Workshops that make liquid-cooled cold plates and battery packs need a three-axis gantry laser welding machine. Most are small subcontractors who buy a single machine, place it in an existing laser room with an interlocked door, and repair it themselves from catalogue spares. They work indoors on one or two shifts, with changing jobs and no automatic loading.

One person, often seated, loads the work by hand. Work and fixture can weigh 200 kg and must be pushed into place without a crane. Thin lids spring up, so the joint has to be held shut where the beam strikes, under argon. Lids also fit with small gaps, so the spot must weave quickly across the seam. Compressed air at 0.4 MPa and argon are on site.

We expect to make 100 a year. The maker assembles and tests. It has machining, sheet-metal, welding and joinery shops, and regular suppliers of castings, mouldings, profiles, coatings, motion parts and optics.

| Need | Target or limit |
|---|---|
| Laser power | 2 kW |
| Travel: across, front to back, upright | 1170 × 600 × 400 mm |
| Speed: level, upright | 500, 250 mm/s |
| Payload on the upright slide | 25 kg |
| Load on the table | 2000 N |
| Force closing the joint | 126 N at 0.4 MPa |
| Supply, with cooling | 230 V single phase, 10 kW |
| Height of the work surface | 620 to 760 mm |
| Mass, with cooling | 650 kg at most |
| Floor bay, with cooling and moving hoses | 3.1 × 2.2 m |
| Ceiling | 2.6 m |
| Safety | EN 60204-1, EN ISO 11553-1 |
| Works cost | €38,000, of which about €25,000 is laser, optics and cooling |

---

**What has to move**

The heaviest thing here is the work, at 200 kg. If the table carried it through the 600 mm of front-to-back travel, a 980 mm deep table would sweep 1580 mm and the drives would push over 200 kg. If the gantry moves instead, I estimate 57 kg for the beam, 20 kg for the carriage and 21 kg for the head, plus 25 kg of payload: 123 kg. The gantry moves and the work stays still.

A beam held at one end would leave the front more open. But for the same beam and load, a cantilever's tip sags sixteen times as much as the middle of a beam held at both ends. I carry the beam on two Y modules, 1610 mm apart, on four slotted posts of 120 × 120 mm.

**Two hundred kilos by hand**

Sliding 2000 N on a plain plate takes about 600 N at a friction of 0.3. On ball units at 0.02 to 0.03 it takes 40 to 60 N, which one person can push. It can also roll off the open front or right edge onto someone, so each has an aluminium stop bar that lifts out for loading. Its 12 mm steel pins pass through the table into the deck, and its top stands 10 mm above the balls. The table is 15 mm phenolic laminate with 117 balls on a 100 mm grid. The ball tops stand 688 mm above the floor.

The deck below is 12 mm aluminium over frame members 450 mm apart. With all 2000 N in mid-bay on a 450 mm wide strip, the stress is 225,000 / 10,800 = 21 MPa and the sag about 0.85 mm. A 6 mm deck would sag eight times as much. A 12 mm steel deck would be stiffer, but weighs 220 kg against 76 kg and would take the machine over its 650 kg.

The base is welded from 60 × 60 × 3 square tube. An iron bed would damp better, but its mass and pattern cost don't suit this mass limit or a hundred a year. Laser source, computer, valves and controls go inside the base, which keeps the bay small. The cooler stands at the left on its own pallet.

**Driving three axes from one kit**

At 500 mm/s a screw of 20 mm lead turns at 1500 rpm. A 10 mm lead would need 3000 rpm, and whirling limits the long X screw to about 1700 (15.1 × 10⁷ × 17 / 1229², with the nut at its near end and counted as a fixed support). So X and Y get 20 × 20 screws. A 400 W servo of 1.27 N m gives 0.9 × 2π × 1.27 / 0.02 = 359 N, and 1074 N at its 3.8 N m peak.

The hard case in Y is a stop with the head at one end of the beam. That side then carries about 86 kg, so 1074 N stops it at 12.5 m/s², in 10 mm. The limit sensors trip 20 mm before the buffers. One motor on one side would rack the beam, so each side has its own and the two run in step.

Z uses a 16 × 10 screw, which gives 718 N at 250 mm/s. Head and payload together weigh 46 × 9.81 = 451 N. The motor's 1.3 N m brake holds 817 N.

X and Y share one extrusion, one set of end caps, and the same bearings and bearing blocks. For stiffness X has size 20 rails, as the overhung head loads its blocks with about 0.9 kN each (451 N × 423 mm over 104 mm, on two blocks). The cost aim settles this kit of shared profiles, rolled C7 screws and catalogue servos; linear motors would take too much of the €13,000 left after laser, optics and cooling.

The X channel is open and weak in twist, and the head hangs well ahead of it. I bolt it to a closed, wedge-shaped hollow beam, extruded in 6063 and milled on its seats. Saddles, bearing blocks and bridge plates are milled from 6061. At this volume a profile die pays, but casting patterns and press tools don't.

**Holding the lid down in focus**

A fixed welding head would be cheaper, but the axes can't weave 120 kg quickly. Galvanometer mirrors can, so I buy a scan head with an f 420 lens.

An air cylinder of 16 mm bore gives only 80 N at 0.4 MPa; 20 mm gives 126 N. It drives a slide down 40 mm. On the slide, a sprung block carries a brass foot with a copper nozzle round the beam. Fully down, before the spring gives, the nozzle's tip lies 487 mm below the cover glass, 7 mm past the lens's working distance.

The spring is fitted at 58 N and has a rate of 9.6 N/mm, so the foot meets the lid softly. The full 126 N comes only after (126 − 58) / 9.6 = 7.1 mm of give. A nozzle that reached only 480 mm would then hold the work 7 mm inside focus; this one holds it at 487 − 7 = 480 mm. With Z at its lowest the raised nozzle must still pass over the fences, so they are only 23 mm high, which leaves 3 mm. Argon passes through the foot and down four jets, which meet at the nozzle's tip, onto the weld.

**A fibre that won't bend below 200 mm**

The motor, sensor and air lines of carriage and head take a bow from the rear left post to the beam, then an energy chain of 78 mm radius. The fibre can't follow them. Two chains of 200 mm radius, one for each level axis, would be bulky.

Instead the fibre hangs in a free loop behind the beam, with its water and scanner leads, inside a restrictor that locks at 210 mm. The fibre can wander 7.5 mm inside it, so it keeps 202.5 mm. Aluminium clips hold the restrictor on the post, on the carriage and above the plug, so that no pull reaches the fibre.

With the head raised, the plug's top is at 1995 mm, and a 210 mm bend above it makes 2205 mm. That sets the height of the arch on the mast at 2272 mm. The ceiling leaves over 300 mm above it, so the mast can be one fixed tube. The loop needs about 500 mm behind the deck.

**Stopping an open machine**

The laser room shields people, so I leave the machine open for loading. It can't shield anyone shut inside, so reset and start are in a box that ships loose and goes on the wall outside its door. The controller takes a start from there alone, not from pedal or keyboard. As the cabinet hides anyone kneeling behind it, a search button, which also ships loose, goes on the room's wall behind the machine, and the safety relay takes a reset only within 30 s of that button; each loading then costs a walk round the machine. The model has only the cables of this box and button, so both must still go on the parts list. The stop button and the room's door switch open both channels of the laser's interlock, drop its contactor and set the Z brake at once. The drives lose torque 0.2 s later, after they have braked.

**Building and servicing it**

The frame is welded, stitched to flat deck strips and powder-coated. Floor units, controls and doors follow, then deck and table. The modules are built on the bench. Posts go up, the Y modules are dowelled on, and the beam is set across them and takes the X module. Jack screws in the post feet bring both sides into one plane. The gantry is run from end to end to draw the modules parallel, and only then are the feet bolted tight. Carriage, Z module, mast and head follow, then the cables and the last panels. Once its lines are unplugged and its two side cheeks are off, the head comes off its ledge with two screws and returns to two dowels. A stand bolted to the table must carry it first, or it tips forward off the ledge. Taking the head off safely is missed until that stand is worked out: it has to bear the shelf's front between the lens and the air knives. The model doesn't have it. Two rear hatches open onto the laser's ports and the valves.

**Check against the brief**

- Laser power: met, with a 2 kW source.
- Travel: met, 1170 × 600 × 400 mm between limit sensors.
- Speed: met at 1500 rpm for Y and Z. X is to be tested: it has only about 13 % in hand below its whirling limit, and that counts on the nut to hold the screw as firmly as a fixed bearing. If the nut only supports it, the limit is about 1090 rpm, and X needs a screw of 40 mm lead, which turns at only 750 rpm.
- Payload: met for thrust and brake. The beam's twist under the full 25 kg is to be tested.
- Table load: the deck bears it, at 21 MPa in mid-bay. On the front balls, 152 mm ahead of the frame, the overhang adds about 2000 × 152 / 10,800 = 28 MPa; 6061-T6 yields at about 240. The ball units are to be tested, since each takes 667 N if the work rests on only three, and the parts list must name that rating. So are the stop bars, with 200 kg rolling into them.
- Closing force: not shown yet. In focus, 126 N comes at 7.1 mm of give, which puts the joint at 487 − 7 = 480 mm, but that leaves out seal friction and the press's weight. Measure it at the nozzle; if it falls short, the cylinder needs a 25 mm bore. Weld quality is to be tested.
- Supply: close, and not proven. Laser 6.0, cooler 2.5, motors 1.0 (four giving 200 W each at 1500 rpm, with their losses) and controls 0.4 make 9.9 kW, which leaves almost nothing in hand. Losses and controls are estimates, so the draw must be measured before release; if it passes 10 kW, Z must wait for X and Y while the laser is on. All axes starting at peak torque with the laser on would briefly exceed 10 kW. So while it is on, the controller must start the axes gently enough to need no more than rated torque, which keeps to 9.9 kW but slows them. Stops keep their peak torque: at 359 N the stop in Y would take 30 mm and hit the buffers.
- Work surface: met, 688 mm.
- Mass: to be tested. I estimate 543 to 619 kg with cooler and pallet, which is under 650.
- Floor bay: to be tested. I work out about 2.75 × 1.96 m with drawer open and loop at its widest, which fits, but the loop's swing is an estimate.
- Ceiling: met, 2272 mm over the arch.
- Safety standards: to be tested. Reset and start go outside the room's door, and the search button behind the machine.
- Works cost: not costed; the parts list has to be priced. Shared modules, C7 screws and the welded base serve it.
- Life on two shifts: to be worked out, once the buyer gives the welds per shift.

Some weak spots stay open. The knee recess is 543 mm high and 200 mm deep, so sitting at the work is missed: an average man's thighs reach about 590 mm. The drawer above it must move aside, and the frame's front further back. The cooler must be drawn aside before the left door lifts off. Nothing but habit puts the stop bars back after loading, so they must be changed to rise by themselves behind the work. C7 screws wander about 0.05 mm in 300 mm, so fine seams rely on the camera.

Next:

1. Before release: work out the head's stand, the knee recess and the rising stop bars, and put the loose box and the search button on the parts list.
2. Before release: weld trial lids, measure the closing force and the power draw, and roll 200 kg against the stop bars.
3. At first start-up: set the gentler starts in the controller, and leave the stops as they are.

design.py (build123d, millimetres) builds the pieces and their assembly, and ends with product, the parts list, where each made piece names the folder of its shop programs. Its other words: bodies: what moves as one, the first standing still; joins: how the copies of a body hold; joints: a tree, each at 0 in the pose drawn; stops: copies that meet at the end of a range; loops: pins that close a linkage; couples: gears, screws, belts and cables; springs: their two ends; cables: drawn only; order: each copy with the way it comes from, and how far; show: about six seconds of the product at work; beside: lies by the product; carries: the load of its use; yearly: how many are made in a year; spec: the ratings, loads, sizes and flows of such a product; drives: what moves each axis; tools: tool points with their payload. Part 1 of 5:

FILE: design.py
"""Gantry laser welding machine: cabinet, ball table, Y-X-Z gantry, scan head and pressing foot."""

import math
from collections import defaultdict
from dataclasses import dataclass

from build123d import *


UP, DOWN = Vector(0, 0, 1), Vector(0, 0, -1)
RIGHT, LEFT = Vector(1, 0, 0), Vector(-1, 0, 0)
BACK, FRONT = Vector(0, 1, 0), Vector(0, -1, 0)
SIDES = (-1, 1)
CUT = Mode.SUBTRACT


def pair(a, about=0):
    """Two places, a to each side."""
    return (about - a, about + a)


def grid(xs, ys, zs):
    """Every point that these coordinates make; each is a number or several."""
    xs, ys, zs = [(v,) if isinstance(v, (int, float)) else v for v in (xs, ys, zs)]
    return [Vector(x, y, z) for x in xs for y in ys for z in zs]


def row(count, pitch, about=0):
    """Evenly spaced places."""
    return tuple(about + pitch * (k - (count - 1) / 2) for k in range(count))


# Metric screws
PITCH = {3: 0.5, 4: 0.7, 5: 0.8, 6: 1, 8: 1.25}
TAP_DRILL = {3: 2.5, 4: 3.3, 5: 4.2, 6: 5, 8: 6.8}
CLEARANCE = {3: 3.4, 4: 4.5, 5: 5.5, 6: 6.6, 8: 9}
COUNTERBORE = {3: 6.5, 4: 8, 5: 9.5, 6: 11, 8: 15}
CAP_HEAD = {3: 5.5, 4: 7, 5: 8.5, 6: 10, 8: 13}
BUTTON_HEAD = {3: 5.7, 4: 7.6, 5: 9.5, 6: 10.5}
HEX_KEY = {3: 2.5, 4: 3, 5: 4, 6: 5, 8: 6}
CLINCH_HOLE, CLINCH_BODY = {3: 4.2, 4: 5.4, 5: 6.4}, {4: 7.9, 5: 8.7}
RIVET_HOLE, RIVET_THREAD = {5: 7, 6: 9}, {5: (6, 12), 6: (7, 15)}
LEAD_IN = 0.5
DOWEL_L, DOWEL_PLAY = 12, 0.02  # ISO 2338, pressed in by half its length
DOWEL_SLOT = {5: (7, 5.04), 6: (10, 6.04)}  # length and width, for the second dowel of a pair
COARSE_M6 = 7  # ISO 273, coarse series
EDGE_BREAK = 0.3  # on pieces that are too large to tumble
EARTH_STACK = (1, 1.6)  # on top of the lug, and of its toothed washer

# Cabinet
WIDTH, DEPTH, DECK_Z, DECK_T = 1800, 1300, 660, 12
SKIN, PANEL = 2, 1.5  # welded sheet; sheet that comes off
TUBE, TUBE_WALL, TUBE_R = 60, 3, 4.5  # frame
STRIP_W, STRIP_T, STRIP_FROM = 30, 6, 140  # on the cross rails, under the deck
FRAME_LOW, FRAME_TOP, SKIN_TOP = 60, DECK_Z - DECK_T - STRIP_T, DECK_Z - DECK_T - 1
FRAME_FRONT, FRAME_BACK = 202, 1298
FRAME_MID = (FRAME_FRONT + FRAME_BACK) / 2
RAIL_Y = (FRAME_FRONT + TUBE / 2, FRAME_BACK - TUBE / 2)
RAIL_Z = (FRAME_LOW + TUBE / 2, FRAME_TOP - TUBE / 2)
FRAME_MID_Z = sum(RAIL_Z) / 2
SIDE_X, INNER_X = (WIDTH - TUBE) / 2, 450  # cross rails
UPRIGHT_X = (-720, 0, 720)
CROSS_X = (-SIDE_X, *row(3, INNER_X), SIDE_X)
CROSS_SCREWS_Y = (350, 730, 910, 1150)
DECK_SCREWS_Y = (154, *CROSS_SCREWS_Y)
PANEL_SCREWS_Z = (230, 500)
KNEE_W, KNEE_TOP, KNEE_R = 1500, 543, 30
LEG_W = (WIDTH - KNEE_W) / 2
LEG_X, LEG_LOW, LEG_CHAMFER, LEG_PLATE = (WIDTH - LEG_W) / 2, 68, 45, 6
LEG_FOOT_Y, REAR_FEET_X, CASTOR_X = 110, row(3, 825), 745
CASTOR_HOLES = (pair(22), pair(17))
VENT_LOW, VENT_ROW, VENT_PITCH = 142, 36, 15
DOOR_L, DOOR_H, DOOR_D, DOOR_Y, DOOR_Z = 1062, 540, 16, 721, 350
DOOR_VENTS = row(54, VENT_PITCH)
LOCK_Y, LOCK_Z, LOCK_L, LOCK_SQUARE, SPINDLE_D = 300, 555, 23, 7, 10
HOOK_Y, HOOK_W, HOOK_T, HOOK_LIP, HOOK_PLAY, LATCH_PLAY, DOOR_TILT = 280, 40, 3, 20, 2, 0.5, 2
RECESS_X, RECESS_Z, RECESS_W, RECESS_H, RECESS_D = 827, 472, 68, 262, 28
BUTTONS_Z = row(4, 47, 477)
HOSE_HOLE, GROMMET_D = (116, 595), 36
SOCKET_HOLE, SOCKET_SCREWS, SOCKET_D, PEDAL_AT = (75, 182), (pair(59), pair(49)), 18, (10, -16)
DRAWER_W, DRAWER_D, DRAWER_H, DRAWER_Z, DRAWER_OUT = 540, 196, 36, 574, 150
DRAWER_FRONT = (600, 56, 12)
SLIDE_T, SLIDE_SCREWS_Y, KEYBOARD_LEAD_X, LEAD_HOLE = 13, (50, 150), 150, 16
CHEEK_X = DRAWER_W / 2 + SLIDE_T
TRAY_MID = DRAWER_D / 2 - DRAWER_FRONT[2] + PANEL

# Inside the cabinet
FLOOR_Z, FLOOR_W, FLOOR_FLANGE = FRAME_LOW + TUBE + SKIN, 1770, 20
FLOOR_SCREWS_X = (-SIDE_X, -INNER_X, INNER_X, SIDE_X)
FLOOR_UNITS = {  # middle, and the spacing of four M5 screws
    "Laser source": ((-180, 690), (466, 700)),
    "Computer": ((-640, 520), (224, 240)),
    "Valve set": ((260, 1100), (204, 50)),
}
LASER_SOCKETS, PLUG_L = {"interlock": 120, "mains": 155, "control": 190}, 12
COMPUTER_SOCKETS, COMPUTER_SOCKETS_Z = row(7, 20), 160
REGULATOR_X = -60  # on the valve set
FIBRE_R = 200  # the fibre's least bend, all along it and in every pose
PLATE_X, PLATE_Z, PLATE_L = INNER_X + TUBE / 2 + SKIN, 380, 880
PLATE_SCREWS = row(3, 350)
DRIVES_U, UPPER_V, DUCT_V, DIN_V = row(4, 60, -300), 100, -45, -160
PLATE_UNITS = {  # places along the plate, and the spacing of two M4 screws
    "Servo drive": (DRIVES_U, 172),
    "Motion controller": ((-50,), 132),
    "Scanner card": ((160,), 112),
}
BOARD_U, BOARD_SIZE, BOARD_T, BOARD_HOLES, SPACER_H = 330, (110, 80), 1.6, (pair(50), pair(35)), 8
DIN_L, DIN_SCREWS = 800, (-385, 55, 385)
DIN_UNITS = {"Breaker": 352, "Laser contactor": 300, "Contactor": 250, "Safety relay": 195, "Scanner supply": 120, "Control supply": -20,
             "Control breaker": -70, "Drive breaker": -90, "Laser breaker": -110, "Terminal strip": -220, "Line filter": -348}
DIN_SIZES = {  # width, height, depth, poles
    "Breaker": (36, 82, 76, 2), "Safety relay": (45, 99, 112, 8), "Line filter": (50, 100, 80, 3),
    "Scanner supply": (55, 90, 100, 4), "Control supply": (63, 125, 114, 5), "Terminal strip": (186, 72, 48, 30),
    **dict.fromkeys(("Laser contactor", "Contactor"), (45, 78, 90, 4)),
    **dict.fromkeys(("Control breaker", "Drive breaker", "Laser breaker"), (18, 82, 76, 2)),
}
DRIVE_SOCKETS = dict(zip(("motor", "encoder", "control", "safety", "supply"), row(5, 31)))
BOARD_TERMINALS, BOARD_TERMINALS_Y = (-37, -18, 0, 12.5, 25, 37.5), -33  # 24 V, inputs, brake, press, gas, air
EARTH_STUD = (380, -230)
FAN_X, FAN_Z, FAN_HOLES = 510, 420, pair(52.5)
HATCH_X, HATCH_Z, HATCH_WAY, HATCH_LAP, HATCH_SCREWS = 225, 415, (370, 290), 20, (pair(150), pair(155))
TRUNK_D, SLEEVE_D = 36, 25  # a slit conduit of 30 bore and split sleeves of 22: leads are laid in with their plugs on
SLEEVE_R = FIBRE_R + 10  # the fibre's sleeve is a bend restrictor, whose clip-together links lock at this radius
TRUNK_X, TRUNKS_Z = -795, (500, 430)
ENTRY_Z, ENTRY_SIZE, ENTRY_T, ENTRY_WAY, ENTRY_SCREWS = sum(TRUNKS_Z) / 2, (84, 150), 16, (54, 125), (pair(35), pair(55))
MAINS_X, GLAND_Z, SWITCH_Z = 795, 200, 520
SWITCH_BODY, SWITCH_FLANGE, SWITCH_SCREWS = (56, 64, 70), 4, pair(36)
CLIP_RING = (30, 26)  # the middle of a conduit clip's ring, from its screw
CLIP_TAB, METAL_CLIP_TAB = 2, 6  # the clips that hold a moving conduit are of metal
WAY_CLIPS_Z = [z - CLIP_RING[0] for z in TRUNKS_Z]
EARTH_X, EARTH_Y, EARTH_Z = 620, 1150, 520  # studs on the panels and doors
SERVICE_X, SERVICE_Z = (-260, -100, 260), 200

# Ball table
TABLE_W, TABLE_D, TABLE_T = 1300, 980, 15
TABLE_Z = DECK_Z + TABLE_T
BALLS = (row(13, 100), row(9, 100, 450))
BALL_BODY, BALL_SEAT, TABLE_SINK, WASHER_T, WASHER_SEAT = 24, 11, 8, 1.6, 13
TABLE_SCREWS = (row(4, 400), row(3, 400, 500))
FIXTURE_HOLES = ((350, 300), (450, 300), (450, 400), (350, 800), (450, 700), (300, 700), (40, 700), (-125, 685), (-240, 685))
FENCE_W, FENCE_H, FENCE_SINK = 35, 23, 9  # the nozzle clears them with Z at its lowest
SIDE_FENCE = (815, (-558, 558), (-372, 135, 376))  # length, middle, screws
BACK_FENCE = (1010, (-35, 600), (-435, 385, 472))
STOP_BAR_W, STOP_PIN_D, STOP_PIN_L, STOP_PIN_SEAT, STOP_PIN_HOLE = 28, 12, 40, 16, 13  # the bars lift out for loading
FRONT_STOP = (1240, (-5, 15), row(4, 360))  # length, middle, pins
SIDE_STOP = (940, (635, 490), row(3, 430))

# Posts
POST, POST_H, POST_X, POST_Y, POST_PLATE = 120, 540, 805, (450, 1180), 15
SLOT_PITCH, SLOT_LIP = 40, 4.3
POST_CORES = (pair(SLOT_PITCH), pair(SLOT_PITCH))
POST_FOOT_L, POST_BOLTS = 220, (pair(40), pair(85))
POST_JACKS = (pair(50), pair(100))
POST_TOP = DECK_Z + POST_PLATE + POST_H
DUCT_D, DUCT_H, DUCT_FLARE, DUCT_KNEE, DUCT_LAP = 55, 522, 37, 84, 30
DUCT_SCREWS = (110, 470)
DECK_HOLE_Y, DECK_HOLE = 320, 30  # cable way under each duct
STOP_BOX, STOP_BOX_Z, STOP_BOX_SCREWS = (90, 110, 42), 1090, (pair(32), pair(44))
STOP_BASE = 24
PAD_AT, MOUSE_AT = (770, 114), (782, 85)
MONITOR_AT, MONITOR_TURN, MONITOR_SIZE, MONITOR_BACK = Vector(934, 116, 917), -35, (440, 296), 40
VESA = pair(50)  # VESA 100
ARM_AT, ARM_ELBOW, ARM_SCREWS = Vector(POST_X + POST / 2, POST_Y[0], 987), (178, -138), pair(52)
POST_CLIPS_Z = (1050, 1020)


# Linear modules. Their own frame: x across, y from the motor end, z up from the underside.
@dataclass(frozen=True)
class Guide:
    """A profile rail and its block, to the catalogue."""
    rail_w: float
    rail_h: float
    seat: float  # under the rail screw's head
    pitch: float
    m: int
    block_w: float
    block_l: float
    height: float
    gap: float  # under the block
    holes: tuple
    thread: float  # depth of those holes


@dataclass(frozen=True)
class BallScrew:
    """A ball screw with its flanged nut (DIN 69051) and its bearings."""
    d: float
    lead: float
    nut_d: float
    flange: tuple  # across the round and across the flats
    circle: float
    m: int
    journal: float
    bearing_d: float
    bearing_w: float
    ring_d: float  # outside of the inner ring
    stub: float  # the end in the coupling
    groove: float  # DIN 471


GUIDE_12 = Guide(12, 8, 3.5, 25, 3, 27, 45, 13, 3, (pair(10), pair(10)), 3.5)  # MGN12H
GUIDE_15 = Guide(15, 15, 9.7, 60, 4, 34, 61, 28, 4.3, (pair(13), pair(13)), 5)  # HGH15CA
GUIDE_20 = Guide(20, 17.5, 9, 60, 5, 44, 77, 30, 4.6, (pair(16), pair(18)), 6)  # HGH20CA
SCREW_20 = BallScrew(20, 20, 36, (58, 44), 47, 6, 15, 32, 9, 20.4, 12, 14.3)
SCREW_16 = BallScrew(16, 10, 28, (48, 40), 38, 5, 12, 28, 8, 17.1, 10, 11.5)

BED, SHOULDER_H, WALL_H, AXIS_H, SADDLE_H, CROWN_H, EAR_H = 10, 16, 55, 35, 62, 76, 82
CAP_T, EAR_W, COVER_LOW, COVER_EDGE, COVER_PORT = 12, 10, 65, 70, 69.5
COVER_LINE = 20  # a fine groove, from each edge
COVER_PLAY = 1.2  # at the tail, so that the sawn cover drops in between the caps
BLOCK_HALF, BLOCK_TOP, BLOCK_BOLT, BLOCK_SINK = 28, 58, 21, 6.5  # bearing blocks
FIXED_T, FIXED_SCREW_Y, FIXED_DOWEL_Y, TAIL_T, TAIL_DOWELS = 26, 8, 19, 20, pair(11)
RETAINER_T, RETAINER_HOLES = 5, (pair(13), pair(17, AXIS_H))
FLANGE_T, NUT_L, NUT_FLOAT, LOCKNUT_L, BUFFER_T = 10, 44, 0.3, 10, 10
MOUNT_SINK, RINGS_PROUD, EARTH_H = 4, 0.2, 8
SERVO, SERVO_PILOT, SERVO_SHAFT, SERVO_FLANGE = 60, 50, 14, 7
SERVO_L, BRAKE_L, ENCODER_L, Z_ENCODER_L = 80, 62, 28, 52
SERVO_HOLES = pair(35 * math.cos(math.radians(45)))  # 60 mm servo flange: four holes on a circle of 70
COUPLING_AT, COUPLING_L, SCREW_AT = 14, 36, 34  # from the servo's face
COUPLING_SCREWS = (10.5, pair(11, COUPLING_L / 2))  # off the axis and along it
SENSOR_T, SENSOR_H = 7.5, 34


@dataclass(frozen=True)
class Module:
    name: str
    size: str  # modules of one size share extrusions, caps, bearings and buffers
    half: float
    wall: float
    ledge: float  # where the bed rises to the rails' seats
    length: float
    guide: Guide
    rail_x: float
    rail_from: float
    screw: BallScrew
    fixed: float  # where the fixed bearing begins
    housing: float  # length of a coupling housing outside the cap
    saddle_l: float
    saddle_at: float
    travel: tuple  # from buffer to buffer
    overrun: float  # from each limit sensor on to its buffer: twice what a stop from full speed takes
    mounts: tuple  # screws through the bed
    pins: tuple  # dowels under the bed
    cap_screws: tuple
    cap_dowel: tuple
    sensor_side: int
    earth_at: float
    nut_side: int = -1  # the saddle's end that holds the nut
    slotted: bool = False  # both dowels under the bed stand in one piece, so the far one gets a slot
    mount_hole: float = CLEARANCE[6]

    @property
    def rail_seat(self):
        return 42 - self.guide.height

    @property
    def rail_l(self):
        return self.length - 10 - self.rail_from

    @property
    def rail_mid(self):
        return self.rail_from + self.rail_l / 2

    @property
    def ear_x(self):
        return self.half + 1 + EAR_W / 2

    @property
    def ear_screws(self):
        return (pair(self.ear_x), row(3, self.saddle_l / 2 - 20))

    @property
    def ear_dowels(self):
        return (pair(self.ear_x), self.nut_side * (self.saddle_l / 4 - 10))

    @property
    def blocks(self):
        return grid(pair(self.rail_x), pair((self.saddle_l - self.guide.block_l) / 2 - 1), 0)

    @property
    def saddle_sink(self):
        return self.guide.m + 0.5

    @property
    def earth(self):
        return Vector(self.sensor_side * self.half, self.earth_at, EARTH_H)

    @property
    def cover_screws(self):
        return row(3, round(0.6 * self.half))

    @property
    def motor(self):
        return -CAP_T - self.housing

    @property
    def stop(self):
        """The face that carries the buffer at the motor end."""
        return self.saddle_at + self.travel[0] - self.saddle_l / 2 - FLANGE_T * (self.nut_side < 0) - BUFFER_T

    @property
    def tail(self):
        return self.saddle_at + self.travel[1] + self.saddle_l / 2 + FLANGE_T * (self.nut_side > 0) + BUFFER_T

    @property
    def has_stop_block(self):
        return self.stop > self.fixed + FIXED_T

    @property
    def sensors(self):
        """Limit, home and limit, each under an end of the saddle's ear."""
        first = self.saddle_at + self.travel[0] - self.saddle_l / 2 + self.overrun
        return (first, first + 25, self.saddle_at + self.travel[1] + self.saddle_l / 2 - self.overrun)


WIDE_CAP = (((80, 28), (52, 6)), (68, 7))
Y_AXIS = Module("Y", "Wide", 85, 10, 41, 930, GUIDE_15, 52, 70, SCREW_20, 52, 0, 160, 501, (-323, 317), 20,
                (pair(30), (120, 250, 835, 865)), (185, 850), *WIDE_CAP, -1, 70)
X_AXIS = Module("X", "Wide", 85, 10, 41, 1740, GUIDE_20, 52, 110, SCREW_20, 52, 0, 160, 310, (-45, 1165), 20,
                (pair(30), row(6, 310, 885)), (265, 1505), *WIDE_CAP, 1, 280, slotted=True, mount_hole=COARSE_M6,
                nut_side=1)  # so the long screw bears 1700 rpm without whirling
Z_AXIS = Module("Z", "Narrow", 60, 5, 28.5, 630, GUIDE_15, 37, 40, SCREW_16, 12, 75, 130, 447, (-324, 86), 5,
                (pair(19), (310, 340, 530, 570)), (325, 550), ((52, 9), (37, 6)), (16, 5), 1, 150, slotted=True)

# Gantry
Y_FROM, Y_LOW = 330, POST_TOP + POST_PLATE
GANTRY_Y = Y_FROM + Y_AXIS.saddle_at
BRIDGE_T = 12
BEAM_LOW, BEAM_Y = Y_LOW + EAR_H + BRIDGE_T, 848
X_GAP = 2  # the X module hangs on the beam's dowels, clear of the bridge plates
BEAM_Z = BEAM_LOW + X_GAP + X_AXIS.half
BEAM_L, BEAM_D, BEAM_H, BEAM_RIDGE, BEAM_HEEL, GUSSET_T = 1730, 62, 140, 20, 30, 15  # hollow inside
BEAM_PORTS = ((10, 10), (50, 24), (10, 130))
GUSSET_SCREWS = (22, 39)
BEAM_SCREWS, BEAM_DOWELS = ((-70, 10), (9, 52)), ((-88, 28), 9)  # outward from a Y module's middle, and back from the beam's face
HEAD_X = X_AXIS.saddle_at - X_AXIS.length / 2
CARRIAGE_W, CARRIAGE_T, CARRIAGE_SPAN = 200, 15, (-259, 100)
CARRIAGE_WAIST = (176, -60)  # narrower below this height, so that it clears the bridge plates with a buffer crushed
CARRIAGE_Y = BEAM_Y - EAR_H
Z_BACK, Z_TOP = CARRIAGE_Y - CARRIAGE_T, 1792
Y_FRAMES = [Pos(side * POST_X, Y_FROM, Y_LOW) for side in SIDES]
X_FRAME = Location(Plane((-X_AXIS.length / 2, BEAM_Y, BEAM_Z), x_dir=DOWN, z_dir=FRONT))
Z_FRAME = Location(Plane((HEAD_X, Z_BACK, Z_TOP), x_dir=LEFT, z_dir=FRONT))
HANGER_T, HANGER_SCREWS = 5, ((12, 70), (28, 70))

# Energy chain and mast
TRAY_X, TRAY_RISE, TRAY_SCREWS, TRAY_SCREW_Y = (-980, 420), 20, row(4, 390, -220), -28
CHAIN_Y, CHAIN_W, CHAIN_H, CHAIN_PITCH = 884, 56, 42, 42
CHAIN_TURN, CHAIN_PLAY = 30, 0.5  # degrees from link to link
CHAIN_R = CHAIN_PITCH / 2 / math.tan(math.radians(CHAIN_TURN / 2))
CHAIN_Z = BEAM_Z + X_AXIS.half + TRAY_RISE + SKIN + CHAIN_H / 2 + CHAIN_R
CHAIN_BEND, CHAIN_LOWER, CHAIN_UPPER, CHAIN_ARM_T = 205, 28 * CHAIN_PITCH, 15 * CHAIN_PITCH, 3
CHAIN_LINKS = (CHAIN_LOWER + CHAIN_UPPER) // CHAIN_PITCH + 180 // CHAIN_TURN - 1
CHAIN_END, CHAIN_BOLT, CHAIN_BAR = CHAIN_PITCH / 2, 12, 4  # screws of the end links, and the crossbars
TRAY_BACK, TRAY_CLIPS, TRAY_CLIP_Z = 72, (-900, -820), -2
STAY_T, STAY_SCREWS = 15, (50, 65, 80)
STAY_X = HEAD_X + CARRIAGE_W / 2
SOCKET, SOCKET_H, SOCKET_Z, SOCKET_FLOOR = 56, 82, BEAM_Z + 226, 22
SOCKET_BOLTS, MAST_SCREWS, ARM_BOLTS = (pair(22), (30, 70)), (42, 70), pair(16)
MAST_D, MAST_AT = 38, Vector(STAY_X + STAY_T + SOCKET / 2, 790, SOCKET_Z)
ARCH_Z, ARCH_R, ARCH_WALL, ARCH_W = 2150, 80, 42, 52
ARCH_TIES, ARCH_HOLES, ARCH_HOLE_D = (-45, 17), (pair(16), -80), 5  # degrees from the top
LINER_R, LINER_W, LINER_ARC, LINER_TILT = SLEEVE_R - SLEEVE_D / 2, ARCH_W / 2, 60, -10  # its middle lies on the arch's floor
RISER_T, RISER_Z, RISER_SCREWS, RISER_CLIP = 5, 1675, pair(10), (-35, 206)  # an arm on the back of the Z module
HUB_T, HUB_SCREWS = 17, pair(52.5)
CARRIAGE_HUB = (-86, 30)
CARRIAGE_HUB_AT = Vector(HEAD_X + CARRIAGE_HUB[0], Z_BACK, BEAM_Z + CARRIAGE_HUB[1])

# Head. Its own frame: the beam's axis at the top of the shelf.
HEAD_AT = Vector(HEAD_X, 390, 1336)
HEAD_HALF = Z_AXIS.ear_x + EAR_W / 2
HEAD_BACK = Z_BACK - EAR_H - HEAD_AT.Y
HEAD_SADDLE = Z_TOP - Z_AXIS.saddle_at - HEAD_AT.Z
HEAD_T, HEAD_SPAN, SHELF_Y = 12, (-46, 184), (-122, 261)
LEDGE_W, LEDGE_D, LEDGE_H, LEDGE_SCREWS = 112, 28, 22, row(3, 38)
SHELF_SCREWS, SHELF_DOWELS, SHELF_FIXED_Y = pair(19), pair(48), 250
CHEEK_T, CHEEK_GRID = 6, (row(5, 35, 178), row(3, 35, 135))
CHEEK_PLATE_Z, CHEEK_SHELF_Y = (42, 110, 170), (185, 230)
CHEEK_CLIP, CHEEK_CLIP_TURN = (CHEEK_GRID[0][1], CHEEK_GRID[1][1]), -35
SCANNER_W, SCANNER_Y, SCANNER_H, SCANNER_LID = 146, (-118, 60), 146, 15
SCANNER_SCREWS = (pair(58), (-70, 45))
MIRROR_GAP, MIRROR_Z, GALVO_D = 32, 45, 36
COLLIMATOR_Y, COMBINER_SCREWS = 88, (pair(22, MIRROR_GAP), 88)
COMBINER_BACK, COLLIMATOR_W, QBH_Z, QBH_L, LENS_L = 52, 52, 260, 80, 90
QBH_LOCK = Vector(0, 8, QBH_Z - 12)
PLUG_NIPPLES, COLLIMATOR_NIPPLES, NIPPLE_L = grid(0, 13, (34, 16)), [Vector(0, 26, 175), Vector(-14, 26, 205)], 9  # water in and out
FIBRE_STAY_T, FIBRE_STAY_SCREWS, FIBRE_STAY_TAPER = 5, (10, (172, 220)), 340
FIBRE_STAY_LEAN, FIBRE_STAY_BEND_R, SLEEVE_END_LEAN = 20, 20, 14
HEAD_HUB = Vector(-HEAD_HALF - CHEEK_T, CHEEK_GRID[0][0] + HUB_SCREWS[1], CHEEK_GRID[1][1])
ROD_D, ROD_L, ROD_AT, KNIVES_Z, KNIFE_Y = 10, 150, (pair(62), -108), (-102, -148), -16
ROD_THREAD, CLAMP_W, CLAMP_T = 15, 20, 10
KNIFE_SLOT = (50, 0.1)  # both knives take 390 l/min, and a 10 x 7 tube leaves them 2 bar
SPLITTER_AT, SPLITTER_WAY, SPLITTER_L = Vector(42, -192, -68), Vector(-2, -1, -1).normalized(), 26
BRACKET_T, BRACKET_SCREWS = 6, (65, 145)
VALVE_SCREWS, GAUGE_SCREWS, LAMP_SCREWS = (pair(20, 80), -68), (pair(24, 78), -170), (pair(52, 88), -187)
COLUMN_Y, COLUMN_W, COLUMN_T, COLUMN_LOW = 120, 50, 32, -508
COLUMN_ROOT, COLUMN_KNEE, COLUMN_SCREWS = 110, -230, (pair(14), (15, 90))  # behind the sensor bracket it deepens toward the shelf
PRESS_RAIL_Z, PRESS_RAIL_L, PRESS_BLOCKS_Z, PRESS_STROKE = -430, 150, (-386, -442), 40
CYLINDER, CYLINDER_L, CYLINDER_Z, CYLINDER_SCREWS = 40, 100, -336, (pair(15), (12, 88))
FLOW_AT, FLOW_T, FLOW_SCREWS, FLOW_INLET = Vector(COLUMN_W / 2, COLUMN_Y + 10, -500), 18, (8, 30), Vector(9, 19, 98)
SLIDE_Y, SLIDE_Z, SLIDE_W, SLIDE_SINK = (93, 107), (-508, -368), 56, 5
LUG_T, LUG_D, LUGS_Z, LUG_SCREWS = 10, 36, (-503, -413), pair(20)
PIN_X, PIN_Y, PIN_D, PIN_L, PIN_SEAT = pair(19), 73, 8, 100, 7.97
BUSH_D, BUSH_L, BUSH_SEAT = 15, 24, 15.05  # LM8UU
SPRING_BLOCK, SPRING_BLOCK_Z, SPRING_POCKET, SPRING_SEAT, FOOT_GIVE = (60, 38, 72), -498, 28, 2, 8
SPRING_D, SPRING_WIRE, SPRING_FREE = 16, 2, 44
SPRING_L = SPRING_POCKET + FOOT_GIVE + SPRING_SEAT
SPRING_AT = Vector(0, PIN_Y, SPRING_BLOCK_Z + SPRING_BLOCK[2] - SPRING_POCKET)
FOOT_Z, FOOT_T, TOE_T, FOOT_SCREWS, GAS_X, GAS_WAY_Z, GAS_VALVE_H = -528, 10, 20, (pair(7), 50), -30, 5, 126
NOZZLE_L, NOZZLE_D, NOZZLE_TIP, NOZZLE_BORE, NOZZLE_THREAD, NOZZLE_NECK = 21, 26, 14, 10, 16, 16  # in focus once the foot has given 7
NOZZLE_RIM, NOZZLE_TIP_L, NOZZLE_THREAD_L = 3, 5, 10
GALLERY_D, GALLERY_H, JET_D, JET_ANGLE, JET_RISE = 23, 8, 3, 24, 1.5  # the jets meet at the nozzle's tip
JET_FACE = JET_RISE / math.tan(math.radians(JET_ANGLE))  # the width of the cone that the jets start from

# Chiller on its pallet
CHILLER, CHILLER_AT, CHILLER_LID, CHILLER_FAN, PALLET_H = (590, 640, 865), Vector(-1265, 547, 140), 22, 460, 80
CHILLER_FILLER = (180, 230)


# ---------------------------------------------------------------- features; each works on the part being built
def span(size):
    return size if isinstance(size, tuple) else pair(size / 2)


def aimed(points, way):
    """Places whose z points along way."""
    return [Location(Plane(Vector(p), z_dir=way)) for p in points]


def block(x, y, z, mode=Mode.ADD):
    """A box; each size is (from, to), or a width about 0."""
    spans = [span(size) for size in (x, y, z)]
    with Locations(tuple((a + b) / 2 for a, b in spans)):
        Box(*[abs(b - a) for a, b in spans], mode=mode)


def boss(points, way, d, length, mode=Mode.ADD):
    with Locations(*aimed(points, way)):
        Cylinder(d / 2, length, align=(Align.CENTER, Align.CENTER, Align.MIN), mode=mode)


def holes(points, way, d, depth):
    boss(points, way, d, depth, CUT)


def sunk(points, way, mouth, d):
    """A 90 degree cone at a hole's mouth."""
    with Locations(*aimed(points, way)):
        Cone(mouth / 2, d / 2, (mouth - d) / 2, align=(Align.CENTER, Align.CENTER, Align.MIN), mode=CUT)


def seat(points, way, d, depth):
    """A fitting bore with its lead-in."""
    holes(points, way, d, depth)
    sunk(points, way, d + 2 * LEAD_IN, d)


def dowel_seats(points, way, d, drill_point=False):
    depth, drill = DOWEL_L / 2 + 0.5, d - 0.2
    seat(points, way, d, depth)
    if drill_point:
        with Locations(*aimed([p + way * depth for p in points], way)):
            Cone(drill / 2, 0.2, 0.3 * (drill - 0.4), align=(Align.CENTER, Align.CENTER, Align.MIN), mode=CUT)


def dowel_holes(points, way, d, depth=DOWEL_L / 2 + 1):
    seat(points, way, d + DOWEL_PLAY, depth)


def tapped(points, way, m, depth):
    """A blind thread; the drill goes three pitches deeper."""
    holes(points, way, m, depth)
    holes(points, way, TAP_DRILL[m], depth + 3 * PITCH[m])


def counterbored(points, way, m, depth, sink, mouth=None):
    holes(points, way, CLEARANCE[m], depth)
    holes(points, way, mouth or COUNTERBORE[m], sink)


def countersunk(points, way, m, depth):
    holes(points, way, CLEARANCE[m], depth)
    sunk(points, way, 2.24 * m, CLEARANCE[m])  # ISO 10642


def outline(points, mode=Mode.ADD):
    """A polygon in the sketch being drawn; a third number rounds that corner."""
    corners = [Vector(p[0], p[1]) for p in points]
    turn = sum(a.cross(b).Z for a, b in zip(corners, corners[1:] + corners[:1]))
    face = Face(Wire.make_polygon(corners if turn > 0 else corners[::-1]))
    for radius in {p[2] for p in points if len(p) > 2}:
        at = [Vector(p[0], p[1]) for p in points if p[2:] == (radius,)]
        face = face.fillet_2d(radius, [v for v in face.vertices() if any((Vector(v) - c).length < 1e-6 for c in at)])
    add(face, mode=mode)


def mirrored(half):
    """A whole outline from its right half."""
    return [*half, *[(-p[0], *p[1:]) for p in reversed(half) if p[0]]]


def rounded(x, y, r):
    (x0, x1), (y0, y1) = span(x), span(y)
    return [(x0, y0, r), (x1, y0, r), (x1, y1, r), (x0, y1, r)]


def plate(plane, points, thickness, mode=Mode.ADD):
    with BuildSketch(plane) as shape:
        outline(points)
    extrude(shape.sketch, thickness, dir=plane.z_dir, mode=mode)


def turned(points, mode=Mode.ADD):
    """A profile of (radius, z) revolved about z."""
    with BuildSketch(Plane.XZ) as shape:
        outline(points)
    revolve(shape.sketch, Axis.Z, mode=mode)


def hexagon(z, across, height, mode=Mode.ADD):
    with BuildSketch(Plane.XY.offset(z)) as shape:
        RegularPolygon(across / 2, 6, major_radius=False)
    extrude(shape.sketch, height, mode=mode)


def slots(plane, points, length, width, angle, depth, bevel=0):
    """bevel: a chamfer round each mouth."""
    with BuildSketch(plane) as shape:
        with Locations(*points):
            SlotOverall(length, width, rotation=angle)
    extrude(shape.sketch, depth, dir=plane.z_dir, mode=CUT)
    if bevel:
        with BuildSketch(plane) as mouths:
            with Locations(*points):
                SlotOverall(length + 2 * bevel, width + 2 * bevel, rotation=angle)
        extrude(mouths.sketch, bevel, dir=plane.z_dir, taper=45, mode=CUT)


def dowel_slot(point, way, along, d, depth):
    """Points at the other dowel, so that the distance between the two is free; it has a lead-in."""
    slots(Plane(point, x_dir=along, z_dir=way), [(0, 0)], *DOWEL_SLOT[d], 0, depth, LEAD_IN)


def break_edges(sheet, t, size):
    """A chamfer on both sides of every cut made so far in a sheet of thickness t; size 0 leaves the blank as cut."""
    def crosses(edge):
        return abs(edge.length - t) < 0.001

    if size:
        cuts = [face.edges() for face in sheet.faces() if any(map(crosses, face.edges()))]
        chamfer([edge for cut in cuts for edge in cut if not crosses(edge)], size)


def bent(plane, path, t, width, radius=None):
    """Bent sheet. path runs along one face, the metal lies to its left, and the inside radius is t unless it is given."""
    points, r = [Vector(p) for p in path], radius or t
    ways = [(b - a).normalized() for a, b in zip(points, points[1:])]
    face, back = [], []
    for p, before, after in zip(points, [ways[0], *ways], [*ways, ways[-1]]):
        q = p + UP.cross(before + after) * (t / (1 + before.dot(after)))
        turn = round(before.cross(after).Z, 6)
        face.append((p.X, p.Y, r + t if turn > 0 else r) if turn else (p.X, p.Y))
        back.append((q.X, q.Y, r if turn > 0 else r + t) if turn else (q.X, q.Y))
    start, end = span(width)
    plate(plane.offset(start), face + back[::-1], end - start)


def pan(length, width, depth, t):
    """A sheet on z = 0 with its four edges folded up."""
    for plane, a, b in ((Plane.XZ, length, width), (Plane.YZ, width, length)):
        bent(plane, [(-a / 2, depth), (-a / 2, 0), (a / 2, 0), (a / 2, depth)], t, b - 4 * t)


def box_tube(plane, length):
    start = plane.offset(-length / 2)
    plate(start, rounded(TUBE, TUBE, TUBE_R), length)
    plate(start, rounded(TUBE - 2 * TUBE_WALL, TUBE - 2 * TUBE_WALL, TUBE_R - TUBE_WALL), length, CUT)


ORIGIN = grid(0, 0, 0)


# ---------------------------------------------------------------- cabinet
def make_top_rail():
    with BuildPart() as rail:
        box_tube(Plane.YZ, WIDTH - 2 * TUBE)
    return rail.part


def make_bottom_rail():
    with BuildPart() as rail:
        box_tube(Plane.YZ, WIDTH - 2 * TUBE)
        holes(grid(REAR_FEET_X, 0, -TUBE / 2), UP, 18, TUBE_WALL)
        for x in pair(CASTOR_X):
            holes([p + RIGHT * x for p in grid(*CASTOR_HOLES, -TUBE / 2)], UP, RIVET_HOLE[6], TUBE_WALL)
    return rail.part


def make_cross_rail(side_screws=()):
    with BuildPart() as rail:
        box_tube(Plane.XZ, FRAME_BACK - FRAME_FRONT - 2 * TUBE)
        holes(grid(0, [y - FRAME_MID for y in CROSS_SCREWS_Y], TUBE / 2), DOWN, RIVET_HOLE[6], TUBE_WALL)
        if side_screws:
            holes(grid(TUBE / 2, side_screws, 0), LEFT, RIVET_HOLE[6], TUBE_WALL)
    return rail.part


def make_plate_rail():
    return make_cross_rail(PLATE_SCREWS)


def make_deck_strip():
    """Bright bar. The five are clamped to the flat welding table, and the finished frame is stitched onto them upside down."""
    with BuildPart() as strip:
        block(STRIP_W, (STRIP_FROM, FRAME_BACK), STRIP_T)
        holes(grid(0, DECK_SCREWS_Y, -STRIP_T / 2), UP, 6, STRIP_T)
    return strip.part


def make_corner_upright():
    with BuildPart() as upright:
        box_tube(Plane.XY, FRAME_TOP - FRAME_LOW)
        chamfer(upright.faces().filter_by(Axis.Z).edges(), EDGE_BREAK)
    return upright.part


def make_upright():
    with BuildPart() as upright:
        box_tube(Plane.XY, FRAME_TOP - FRAME_LOW - 2 * TUBE)
        holes(grid(0, -TUBE / 2, [z - FRAME_MID_Z for z in PANEL_SCREWS_Z]), BACK, RIVET_HOLE[5], TUBE_WALL)
        holes(grid(0, TUBE / 2, [z - FRAME_MID_Z for z in WAY_CLIPS_Z]), FRONT, RIVET_HOLE[5], TUBE_WALL)
    return upright.part


def make_fascia(edge=EDGE_BREAK):
    """The apron and the fronts of both legs, in one sheet."""
    with BuildPart() as fascia:
        bent(Plane.YZ, [(0, SKIN_TOP), (0, LEG_LOW + LEG_CHAMFER), (LEG_CHAMFER, LEG_LOW)], SKIN, WIDTH)
        plate(Plane.XZ, rounded(KNEE_W, (0, KNEE_TOP), KNEE_R), -2 * LEG_CHAMFER, CUT)
        plate(Plane.XZ, rounded(2 * CHEEK_X, pair(DRAWER_H / 2 + 3, DRAWER_Z), 2), -SKIN, CUT)
        plate(Plane.XZ, rounded(pair(RECESS_W / 2, RECESS_X), pair(RECESS_H / 2, RECESS_Z), 12), -SKIN, CUT)
        break_edges(fascia, SKIN, edge)
    return fascia.part


def leg_sheet():
    low = LEG_LOW + LEG_CHAMFER + SKIN * math.tan(math.radians(22.5))
    plate(Plane.YZ, [(SKIN, SKIN_TOP), (SKIN, low, SKIN), (SKIN + low - LEG_LOW, LEG_LOW), (FRAME_FRONT, LEG_LOW), (FRAME_FRONT, SKIN_TOP)], SKIN)


def make_leg_side(edge=EDGE_BREAK):
    with BuildPart() as side:
        leg_sheet()
        break_edges(side, SKIN, edge)
    return side.part


def make_socket_side(edge=EDGE_BREAK):
    """The right leg's outer side, with the monitor's cable way and the pedal's socket."""
    with BuildPart() as side:
        leg_sheet()
        holes(grid(0, *HOSE_HOLE), RIGHT, GROMMET_D, SKIN)
        holes(grid(0, *SOCKET_HOLE), RIGHT, 60, SKIN)
        break_edges(side, SKIN, edge)
        holes([p + Vector(0, *SOCKET_HOLE) for p in grid(0, *SOCKET_SCREWS)], RIGHT, CLEARANCE[4], SKIN)
        holes(grid(0, pair(23, 43), pair(23, HOSE_HOLE[1])), RIGHT, CLEARANCE[5], SKIN)
    return side.part


def make_leg_cap():
    with BuildPart() as cap:
        block(LEG_W - 2 * SKIN, (SKIN, FRAME_FRONT), (-LEG_PLATE, 0))
        holes(grid(pair(SIDE_X - LEG_X), DECK_SCREWS_Y[0], 0), DOWN, RIVET_HOLE[6], LEG_PLATE)
        plate(Plane.XY, rounded(100, (25, 130), 10), -LEG_PLATE, CUT)  # hand hole
    return cap.part


def make_leg_sole():
    with BuildPart() as sole:
        block(LEG_W - 2 * SKIN, (LEG_CHAMFER + 3, FRAME_FRONT), (0, LEG_PLATE))
        holes(grid(0, LEG_FOOT_Y, 0), UP, 18, LEG_PLATE)
    return sole.part


def make_soffit():
    with BuildPart() as soffit:
        block(KNEE_W, (SKIN, FRAME_FRONT), (0, SKIN))
    return soffit.part


def make_drawer_cheek():
    with BuildPart() as cheek:
        block(SKIN, (SKIN, FRAME_FRONT), (KNEE_TOP + SKIN - DRAWER_Z, FRAME_TOP - DRAWER_Z))
        holes(grid(-SKIN / 2, SLIDE_SCREWS_Y, 0), RIGHT, CLEARANCE[4], SKIN)
    return cheek.part


def make_button_pan():
    with BuildPart() as recess:
        pan(RECESS_W + 4, RECESS_H + 4, RECESS_D, PANEL)
        holes(grid(0, [z - RECESS_Z for z in BUTTONS_Z], 0), UP, 22.3, PANEL)  # IEC 60947 22 mm controls
    return recess.part


def make_socket_bracket():
    with BuildPart() as bracket:
        bent(Plane.XZ, [(0, -58), (0, -36), (-SOCKET_D, -36), (-SOCKET_D, 36), (0, 36), (0, 58)], SKIN, 134)
        holes(grid(0, *SOCKET_SCREWS), LEFT, CLINCH_HOLE[4], SKIN)
        holes(grid(-SOCKET_D, *PEDAL_AT), LEFT, 22.3, SKIN)
    return bracket.part


def make_door_keeper():
    """Behind each lock's tongue and beside each hook; like the hooks, tacked with the door in place."""
    with BuildPart() as keeper:
        block((0, SKIN), 50, (-17, 0))
    return keeper.part


def make_knee_panel(edge=EDGE_BREAK):
    columns = row(79, VENT_PITCH)
    vents = [(x, VENT_LOW + k * VENT_ROW) for k in range(9) for x in (columns if k < 2 else columns[:7] + columns[-7:])]
    with BuildPart() as panel:
        plate(Plane.XZ, rounded(KNEE_W - 2, (FRAME_LOW, KNEE_TOP - 1), 2), PANEL)
        break_edges(panel, PANEL, edge)
        slots(Plane(FRONT * PANEL, x_dir=LEFT, z_dir=BACK), vents, 32, 5, -50, PANEL, edge)
        holes(grid(UPRIGHT_X, 0, PANEL_SCREWS_Z), FRONT, CLEARANCE[5], PANEL)
    return panel.part


def hatch_screws(y):
    return [hatch + p for hatch in grid(pair(HATCH_X), y, HATCH_Z) for p in grid(HATCH_SCREWS[0], 0, HATCH_SCREWS[1])]


def entry_screws(y):
    return [Vector(TRUNK_X, y, ENTRY_Z) + p for p in grid(ENTRY_SCREWS[0], 0, ENTRY_SCREWS[1])]


def switch_screws(y):
    return [Vector(MAINS_X, y, SWITCH_Z) + p for p in grid(SWITCH_SCREWS, 0, SWITCH_SCREWS)]


def make_rear_panel(edge=EDGE_BREAK):
    """Stays on: it carries fans, main switch and the ways in for mains, water, air and the gantry's conduits"""
    windows = [*[(x, HATCH_Z, *HATCH_WAY, 10) for x in pair(HATCH_X)], (TRUNK_X, ENTRY_Z, *ENTRY_WAY, 10),
               (MAINS_X, SWITCH_Z, SWITCH_BODY[0] + 1, SWITCH_BODY[1] + 1, 4)]
    with BuildPart() as panel:
        plate(Plane.XZ, rounded(WIDTH - 8, (FRAME_LOW + 2, SKIN_TOP), 2), -PANEL)
        for x, z, width, height, r in windows:
            plate(Plane.XZ, rounded(pair(width / 2, x), pair(height / 2, z), r), -PANEL, CUT)
        slots(Plane.XZ, [(u, FAN_Z) for x in pair(FAN_X) for u in row(9, 10, x)], 96, 6, 90, -PANEL)
        break_edges(panel, PANEL, edge)
        for x in pair(FAN_X):
            holes([p + Vector(x, 0, FAN_Z) for p in grid(FAN_HOLES, 0, FAN_HOLES)], BACK, CLEARANCE[4], PANEL)
        holes(grid(SERVICE_X, 0, SERVICE_Z), BACK, GROMMET_D, PANEL)
        holes(grid(MAINS_X, 0, GLAND_Z), BACK, 25.5, PANEL)
        holes(hatch_screws(0) + entry_screws(0), BACK, CLINCH_HOLE[5], PANEL)
        holes(switch_screws(0), BACK, CLINCH_HOLE[4], PANEL)
        holes(grid(UPRIGHT_X, 0, PANEL_SCREWS_Z), BACK, CLEARANCE[5], PANEL)
    return panel.part


def make_service_hatch(edge=EDGE_BREAK):
    """Over the laser's ports and over the valves; nothing passes through it"""
    with BuildPart() as hatch:
        plate(Plane.XZ, rounded(*[size + 2 * HATCH_LAP for size in HATCH_WAY], 6), -PANEL)
        break_edges(hatch, PANEL, edge)
        holes(grid(HATCH_SCREWS[0], 0, HATCH_SCREWS[1]), BACK, CLEARANCE[5], PANEL)
    return hatch.part


def make_side_door(edge=EDGE_BREAK):
    """Two hooks over the bottom rail, two locks at the top: unlocked, it tilts out and lifts off."""
    with BuildPart() as door:
        pan(DOOR_L, DOOR_H, DOOR_D, PANEL)
        if edge:
            chamfer(door.edges().group_by(Axis.Z)[-1], edge)
        slots(Plane.XY, [(u, VENT_LOW + k * VENT_ROW - DOOR_Z) for k in range(2) for u in DOOR_VENTS], 24, 5, 90, PANEL, edge)
        holes(grid(pair(LOCK_Y), LOCK_Z - DOOR_Z, 0), UP, 19.3, PANEL)
    return door.part


def make_door_hook():
    reach = DOOR_D - PANEL + TUBE + HOOK_PLAY
    with BuildPart() as hook:
        bent(Plane.XZ, [(0, 25), (0, 0), (reach, 0), (reach, -HOOK_LIP)], HOOK_T, HOOK_W)
    return hook.part


def floor_screws(unit, z):
    (x, y), (dx, dy) = FLOOR_UNITS[unit]
    return grid(pair(dx / 2, x), pair(dy / 2, y), z)


def make_cabinet_floor():
    """Lies on all five cross rails; its flanges stand along the front and the rear rail."""
    front, back = FRAME_FRONT + TUBE + 2, FRAME_BACK - TUBE - 2
    with BuildPart() as floor:
        bent(Plane.YZ, [(front, FLOOR_FLANGE), (front, -SKIN), (back, -SKIN), (back, FLOOR_FLANGE)], SKIN, FLOOR_W)
        for hook in grid(pair(SIDE_X), pair(HOOK_Y, DOOR_Y), 0):
            plate(Plane.XY, rounded(pair(TUBE / 2 + 10, hook.X), pair(HOOK_W / 2 + 4, hook.Y), 3), -SKIN, CUT)
        holes(grid(FLOOR_SCREWS_X, CROSS_SCREWS_Y, 0), DOWN, 8, SKIN)  # M6, with room for the weldment's error
        for unit in FLOOR_UNITS:
            holes(floor_screws(unit, 0), DOWN, CLINCH_HOLE[5], SKIN)
    return floor.part


def plate_nuts(z):
    units = [p for places, spacing in PLATE_UNITS.values() for p in grid(places, pair(spacing / 2, UPPER_V), z)]
    return units + grid(DIN_SCREWS, (DIN_V, DUCT_V), z)


def make_electrical_plate():
    low = FLOOR_Z - PLATE_Z
    with BuildPart() as panel:
        bent(Plane.YZ, [(FRAME_TOP - 10 - PLATE_Z, 0), (low, 0), (low, -48)], SKIN, PLATE_L)
        holes(grid(PLATE_SCREWS, RAIL_Z[1] - PLATE_Z, 0), DOWN, CLEARANCE[6], SKIN)
        holes(grid([y - FRAME_MID for y in CROSS_SCREWS_Y], low, INNER_X - PLATE_X), BACK, CLEARANCE[6], SKIN)
        holes(plate_nuts(0), DOWN, CLINCH_HOLE[4], SKIN)
        holes([p + Vector(BOARD_U, UPPER_V) for p in grid(*BOARD_HOLES, 0)], DOWN, CLINCH_HOLE[3], SKIN)
        holes(grid(*EARTH_STUD, 0), DOWN, 5, SKIN)
    return panel.part


def make_relay_board():
    with BuildPart() as board:
        block(*BOARD_SIZE, (0, BOARD_T))
        holes(grid(*BOARD_HOLES, 0), UP, 3.2, BOARD_T)
    return board.part

def make_drawer_tray():
    with BuildPart() as tray:
        pan(DRAWER_W, DRAWER_D, DRAWER_H, PANEL)
        for side in SIDES:
            holes(grid(side * DRAWER_W / 2, [y - TRAY_MID for y in SLIDE_SCREWS_Y], DRAWER_H / 2), LEFT * side, CLEARANCE[4], PANEL)
        holes(grid(KEYBOARD_LEAD_X, DRAWER_D / 2, DRAWER_H / 2), FRONT, LEAD_HOLE, PANEL)
    return tray.part


def make_drawer_front():
    with BuildPart() as front:
        pan(*DRAWER_FRONT, PANEL)
    return front.part


def make_deck(edge=EDGE_BREAK):
    with BuildPart() as deck:
        plate(Plane.XY, rounded(WIDTH, (0, DEPTH), 3), -DECK_T)
        break_edges(deck, DECK_T, edge)
        countersunk(grid(CROSS_X, DECK_SCREWS_Y, 0), DOWN, 6, DECK_T)
        holes(grid(*TABLE_SCREWS, 0), DOWN, 6, DECK_T)
        holes([post + p for post in grid(pair(POST_X), POST_Y, 0) for p in grid(*POST_BOLTS, 0)], DOWN, 8, DECK_T)
        holes(grid(pair(POST_X), DECK_HOLE_Y, 0), DOWN, DECK_HOLE, DECK_T)
        holes(stop_pins(0), DOWN, STOP_PIN_HOLE, STOP_PIN_L - STOP_PIN_SEAT - TABLE_T + 1)
    return deck.part


# ---------------------------------------------------------------- ball table
def fence_screws(z):
    (_, (x0, y0), along_y), (_, (x1, y1), along_x) = SIDE_FENCE, BACK_FENCE
    return grid(x0, [y0 + s for s in along_y], z) + grid([x1 + s for s in along_x], y1, z)


def make_table_plate():
    with BuildPart() as table:
        block(TABLE_W, (0, TABLE_D), (-TABLE_T, 0))
        holes(grid(*BALLS, 0), DOWN, BALL_BODY, BALL_SEAT)
        counterbored(grid(*TABLE_SCREWS, 0), DOWN, 6, TABLE_T, TABLE_SINK, WASHER_SEAT)
        holes(fence_screws(0) + [Vector(p) for p in FIXTURE_HOLES], DOWN, 6, TABLE_T)
        holes(stop_pins(0), DOWN, STOP_PIN_HOLE, TABLE_T)
    return table.part


def fence(length, _, screws):
    with BuildPart() as bar:
        block(length, FENCE_W, (0, FENCE_H))
        counterbored(grid(screws, 0, FENCE_H), DOWN, 6, FENCE_H, FENCE_SINK, WASHER_SEAT)
    return bar.part


def make_side_fence():
    return fence(*SIDE_FENCE)


def make_back_fence():
    return fence(*BACK_FENCE)


def stop_pins(z):
    (_, (x0, y0), along_x), (_, (x1, y1), along_y) = FRONT_STOP, SIDE_STOP
    return grid([x0 + s for s in along_x], y0, z) + grid(x1, [y1 + s for s in along_y], z)


def stop_bar(length, _, pins):
    with BuildPart() as bar:
        block(length, STOP_BAR_W, (0, FENCE_H))
        seat(grid(pins, 0, 0), UP, STOP_PIN_D, STOP_PIN_SEAT + 0.5)
    return bar.part


def make_front_stop_bar():
    return stop_bar(*FRONT_STOP)


def make_side_stop_bar():
    return stop_bar(*SIDE_STOP)


# ---------------------------------------------------------------- posts
def make_post():
    """Profile 120 x 120 with three 8 mm slots a side."""
    face, lip = POST / 2, POST / 2 - SLOT_LIP
    slot = mirrored([(4.1, face + 1), (4.1, lip), (10, lip), (10, lip - 2.5), (4.5, lip - 8)])
    with BuildPart() as post:
        with BuildSketch():
            RectangleRounded(POST, POST, 4)
            with PolarLocations(0, 4):
                for x in row(3, SLOT_PITCH):
                    outline([(x + u, v) for u, v in slot], CUT)
                for x in pair(SLOT_PITCH / 2):  # hollows between the slots
                    outline([(x + u, v) for u, v in mirrored([(7, face - 3), (7, face - 8), (12, face - 13), (12, face - 17)])], CUT)
                outline(mirrored([(32, 0), (32, face - 15)]), CUT)
            with GridLocations(2 * SLOT_PITCH, 2 * SLOT_PITCH, 2, 2):
                Circle(TAP_DRILL[8] / 2, mode=CUT)
        extrude(amount=POST_H)
        holes(grid(*POST_CORES, 0), UP, 8, 22)
        holes(grid(*POST_CORES, POST_H), DOWN, 8, 22)
    return post.part


def make_post_foot():
    with BuildPart() as foot:
        plate(Plane.XY, rounded(POST - 1, POST_FOOT_L, 4), POST_PLATE)
        countersunk(grid(*POST_CORES, 0), UP, 8, POST_PLATE)
        holes(grid(*POST_BOLTS, 0), UP, CLEARANCE[8], POST_PLATE)
        holes(grid(*POST_JACKS, 0), UP, 8, POST_PLATE)
    return foot.part


def post_cap(post_y, reach):
    def on_cap(along):
        return [y + Y_FROM - post_y for y in along if abs(y + Y_FROM - post_y) < reach]

    xs, ys = Y_AXIS.mounts
    with BuildPart() as cap:
        plate(Plane.XY, rounded(POST, (-POST / 2, reach), 4), POST_PLATE)
        countersunk(grid(*POST_CORES, POST_PLATE), DOWN, 8, POST_PLATE)
        holes(grid(xs, on_cap(ys), 0), UP, 6, POST_PLATE)
        dowel_seats(grid(0, on_cap(Y_AXIS.pins), POST_PLATE), DOWN, 6)
    return cap.part


def make_front_post_cap():
    return post_cap(POST_Y[0], 160)


def make_rear_post_cap():
    return post_cap(POST_Y[1], POST / 2)


def duct_line():
    """The duct's front, from the top down, ahead of the post's face."""
    return [(-DUCT_D, DUCT_H), (-DUCT_D, DUCT_KNEE + DUCT_FLARE), (-DUCT_D - DUCT_FLARE, DUCT_KNEE), (-DUCT_D - DUCT_FLARE, 0)]


def make_duct_front():
    with BuildPart() as front:
        bent(Plane.YZ, duct_line(), SKIN, POST)
    return front.part


def make_stop_duct_front():
    with BuildPart() as front:
        bent(Plane.YZ, duct_line(), SKIN, POST)
        middle = Vector(0, -DUCT_D, STOP_BOX_Z - DECK_Z)
        holes([middle + p for p in grid(STOP_BOX_SCREWS[0], 0, STOP_BOX_SCREWS[1])], BACK, CLINCH_HOLE[4], SKIN)
        holes([middle], BACK, LEAD_HOLE, SKIN)
    return front.part


def make_duct_side(edge=EDGE_BREAK):
    with BuildPart() as side:
        plate(Plane.YZ.offset(-SKIN / 2), [*duct_line(), (DUCT_LAP, 0), (DUCT_LAP, DUCT_H, 2)], SKIN)
        break_edges(side, SKIN, edge)
        holes(grid(-SKIN / 2, POST / 2 - SLOT_PITCH, DUCT_SCREWS), RIGHT, CLEARANCE[6], SKIN)
    return side.part


# ---------------------------------------------------------------- linear modules
def rail_holes(guide, length, about=0):
    return row(int((length - 20) // guide.pitch) + 1, guide.pitch, about)


def cap_screws(m, y):
    return [Vector(side * x, y, z) for x, z in m.cap_screws for side in SIDES]


def cap_dowels(m):
    x, z = m.cap_dowel
    return grid(pair(x), 0, z)


def block_screws(m, z):
    ys = [m.fixed + FIXED_SCREW_Y, m.tail + TAIL_T / 2] + [m.stop - TAIL_T / 2] * m.has_stop_block
    return grid(pair(BLOCK_BOLT), ys, z)


def nut_screws(screw, y, z):
    offset = screw.circle / 2 * math.cos(math.radians(45))
    return grid(pair(offset), y, pair(offset, z))


def module_body(m, tray_screws=(), arm_screws=()):
    """The extruded channel; each rail lies on a milled ledge against a shoulder, and the bearing blocks on the milled bed."""
    outer = m.rail_x + m.guide.rail_w / 2
    grooves = [p for z, w, d in ((17, 3, 2), (42, 1.6, 0.8), (48, 1.6, 0.8))
               for p in ((m.half, z - w / 2), (m.half - d, z - w / 2), (m.half - d, z + w / 2), (m.half, z + w / 2))]
    section = [(m.half, 0), *grooves, (m.half, WALL_H), (m.half - m.wall, WALL_H), (m.half - m.wall, SHOULDER_H),
               (outer, SHOULDER_H), (outer, m.rail_seat), (m.ledge, m.rail_seat), (m.ledge, BED)]
    with BuildPart() as body:
        plate(Plane.XZ, mirrored(section), -m.length)
        holes(grid(pair(m.rail_x), rail_holes(m.guide, m.rail_l, m.rail_mid), 0), UP, m.guide.m, m.rail_seat)
        holes(block_screws(m, 0), UP, 5, BED)
        dowel_seats(grid(pair(BLOCK_BOLT), m.fixed + FIXED_DOWEL_Y, BED), DOWN, 6)
        dowel_seats(grid(TAIL_DOWELS, m.tail + TAIL_T / 2, BED), DOWN, 5)
        dowel_seats(cap_dowels(m), BACK, 5, drill_point=True)
        dowel_holes(grid(0, m.pins[0] if m.slotted else m.pins, 0), UP, 6, BED)
        if m.slotted:
            dowel_slot(BACK * m.pins[1], UP, BACK, 6, BED)
        holes(grid(*m.mounts, BED), DOWN, m.mount_hole, BED)
        holes(grid(*m.mounts, BED), DOWN, COUNTERBORE[6], MOUNT_SINK)
        tapped(cap_screws(m, 0), BACK, 4, 10)
        tapped(cap_screws(m, m.length), FRONT, 4, 10)
        holes(grid(m.sensor_side * m.half, m.sensors, SENSOR_H), LEFT * m.sensor_side, 3, m.wall)
        tapped([m.earth], LEFT * m.sensor_side, 5, 10)
        if tray_screws:
            holes(grid(-m.half, tray_screws, -TRAY_SCREW_Y), RIGHT, 5, m.wall)
        if arm_screws:
            holes(arm_screws, UP, 5, BED)
    return body.part


def module_cover(m):
    """An arched extrusion with three screw ports. It is drawn tight to the motor cap; the screws at the tail are only snugged, with thread lock."""
    half, length = m.half - 1, m.length - COVER_PLAY
    line_x = half - COVER_LINE
    line_z = CROWN_H - (CROWN_H - COVER_EDGE) * (line_x / half) ** 2
    with BuildPart() as cover:
        with BuildSketch(Plane.XZ):
            with BuildLine():
                ThreePointArc((-half, COVER_EDGE), (0, CROWN_H), (half, COVER_EDGE))
                ThreePointArc((2.5 - half, COVER_EDGE - 2.2), (0, CROWN_H - 2.5), (half - 2.5, COVER_EDGE - 2.2))
                for side in SIDES:
                    Polyline((side * half, COVER_EDGE), (side * half, COVER_LOW), (side * (half - 2.5), COVER_LOW), (side * (half - 2.5), COVER_EDGE - 2.2))
            make_face()
            for x in m.cover_screws:
                outline(rounded(pair(3.5, x), (COVER_PORT - 3.5, CROWN_H - (3 if x else 1)), 0.5))
            for x in pair(line_x):
                outline([(x - 2, line_z + 0.5), (x, line_z - 0.5), (x + 2, line_z + 0.5)], CUT)
        extrude(amount=length, dir=BACK)
        tapped(grid(m.cover_screws, 0, COVER_PORT), BACK, 3, 10)
        tapped(grid(m.cover_screws, length, COVER_PORT), FRONT, 3, 10)
    return cover.part


def saddle_faces(m):
    """The height of the guide blocks' seats, and where they begin and end across."""
    return m.rail_seat + m.guide.height, min(m.rail_x - m.guide.block_w / 2 - 1, 27), m.half - m.wall - 1
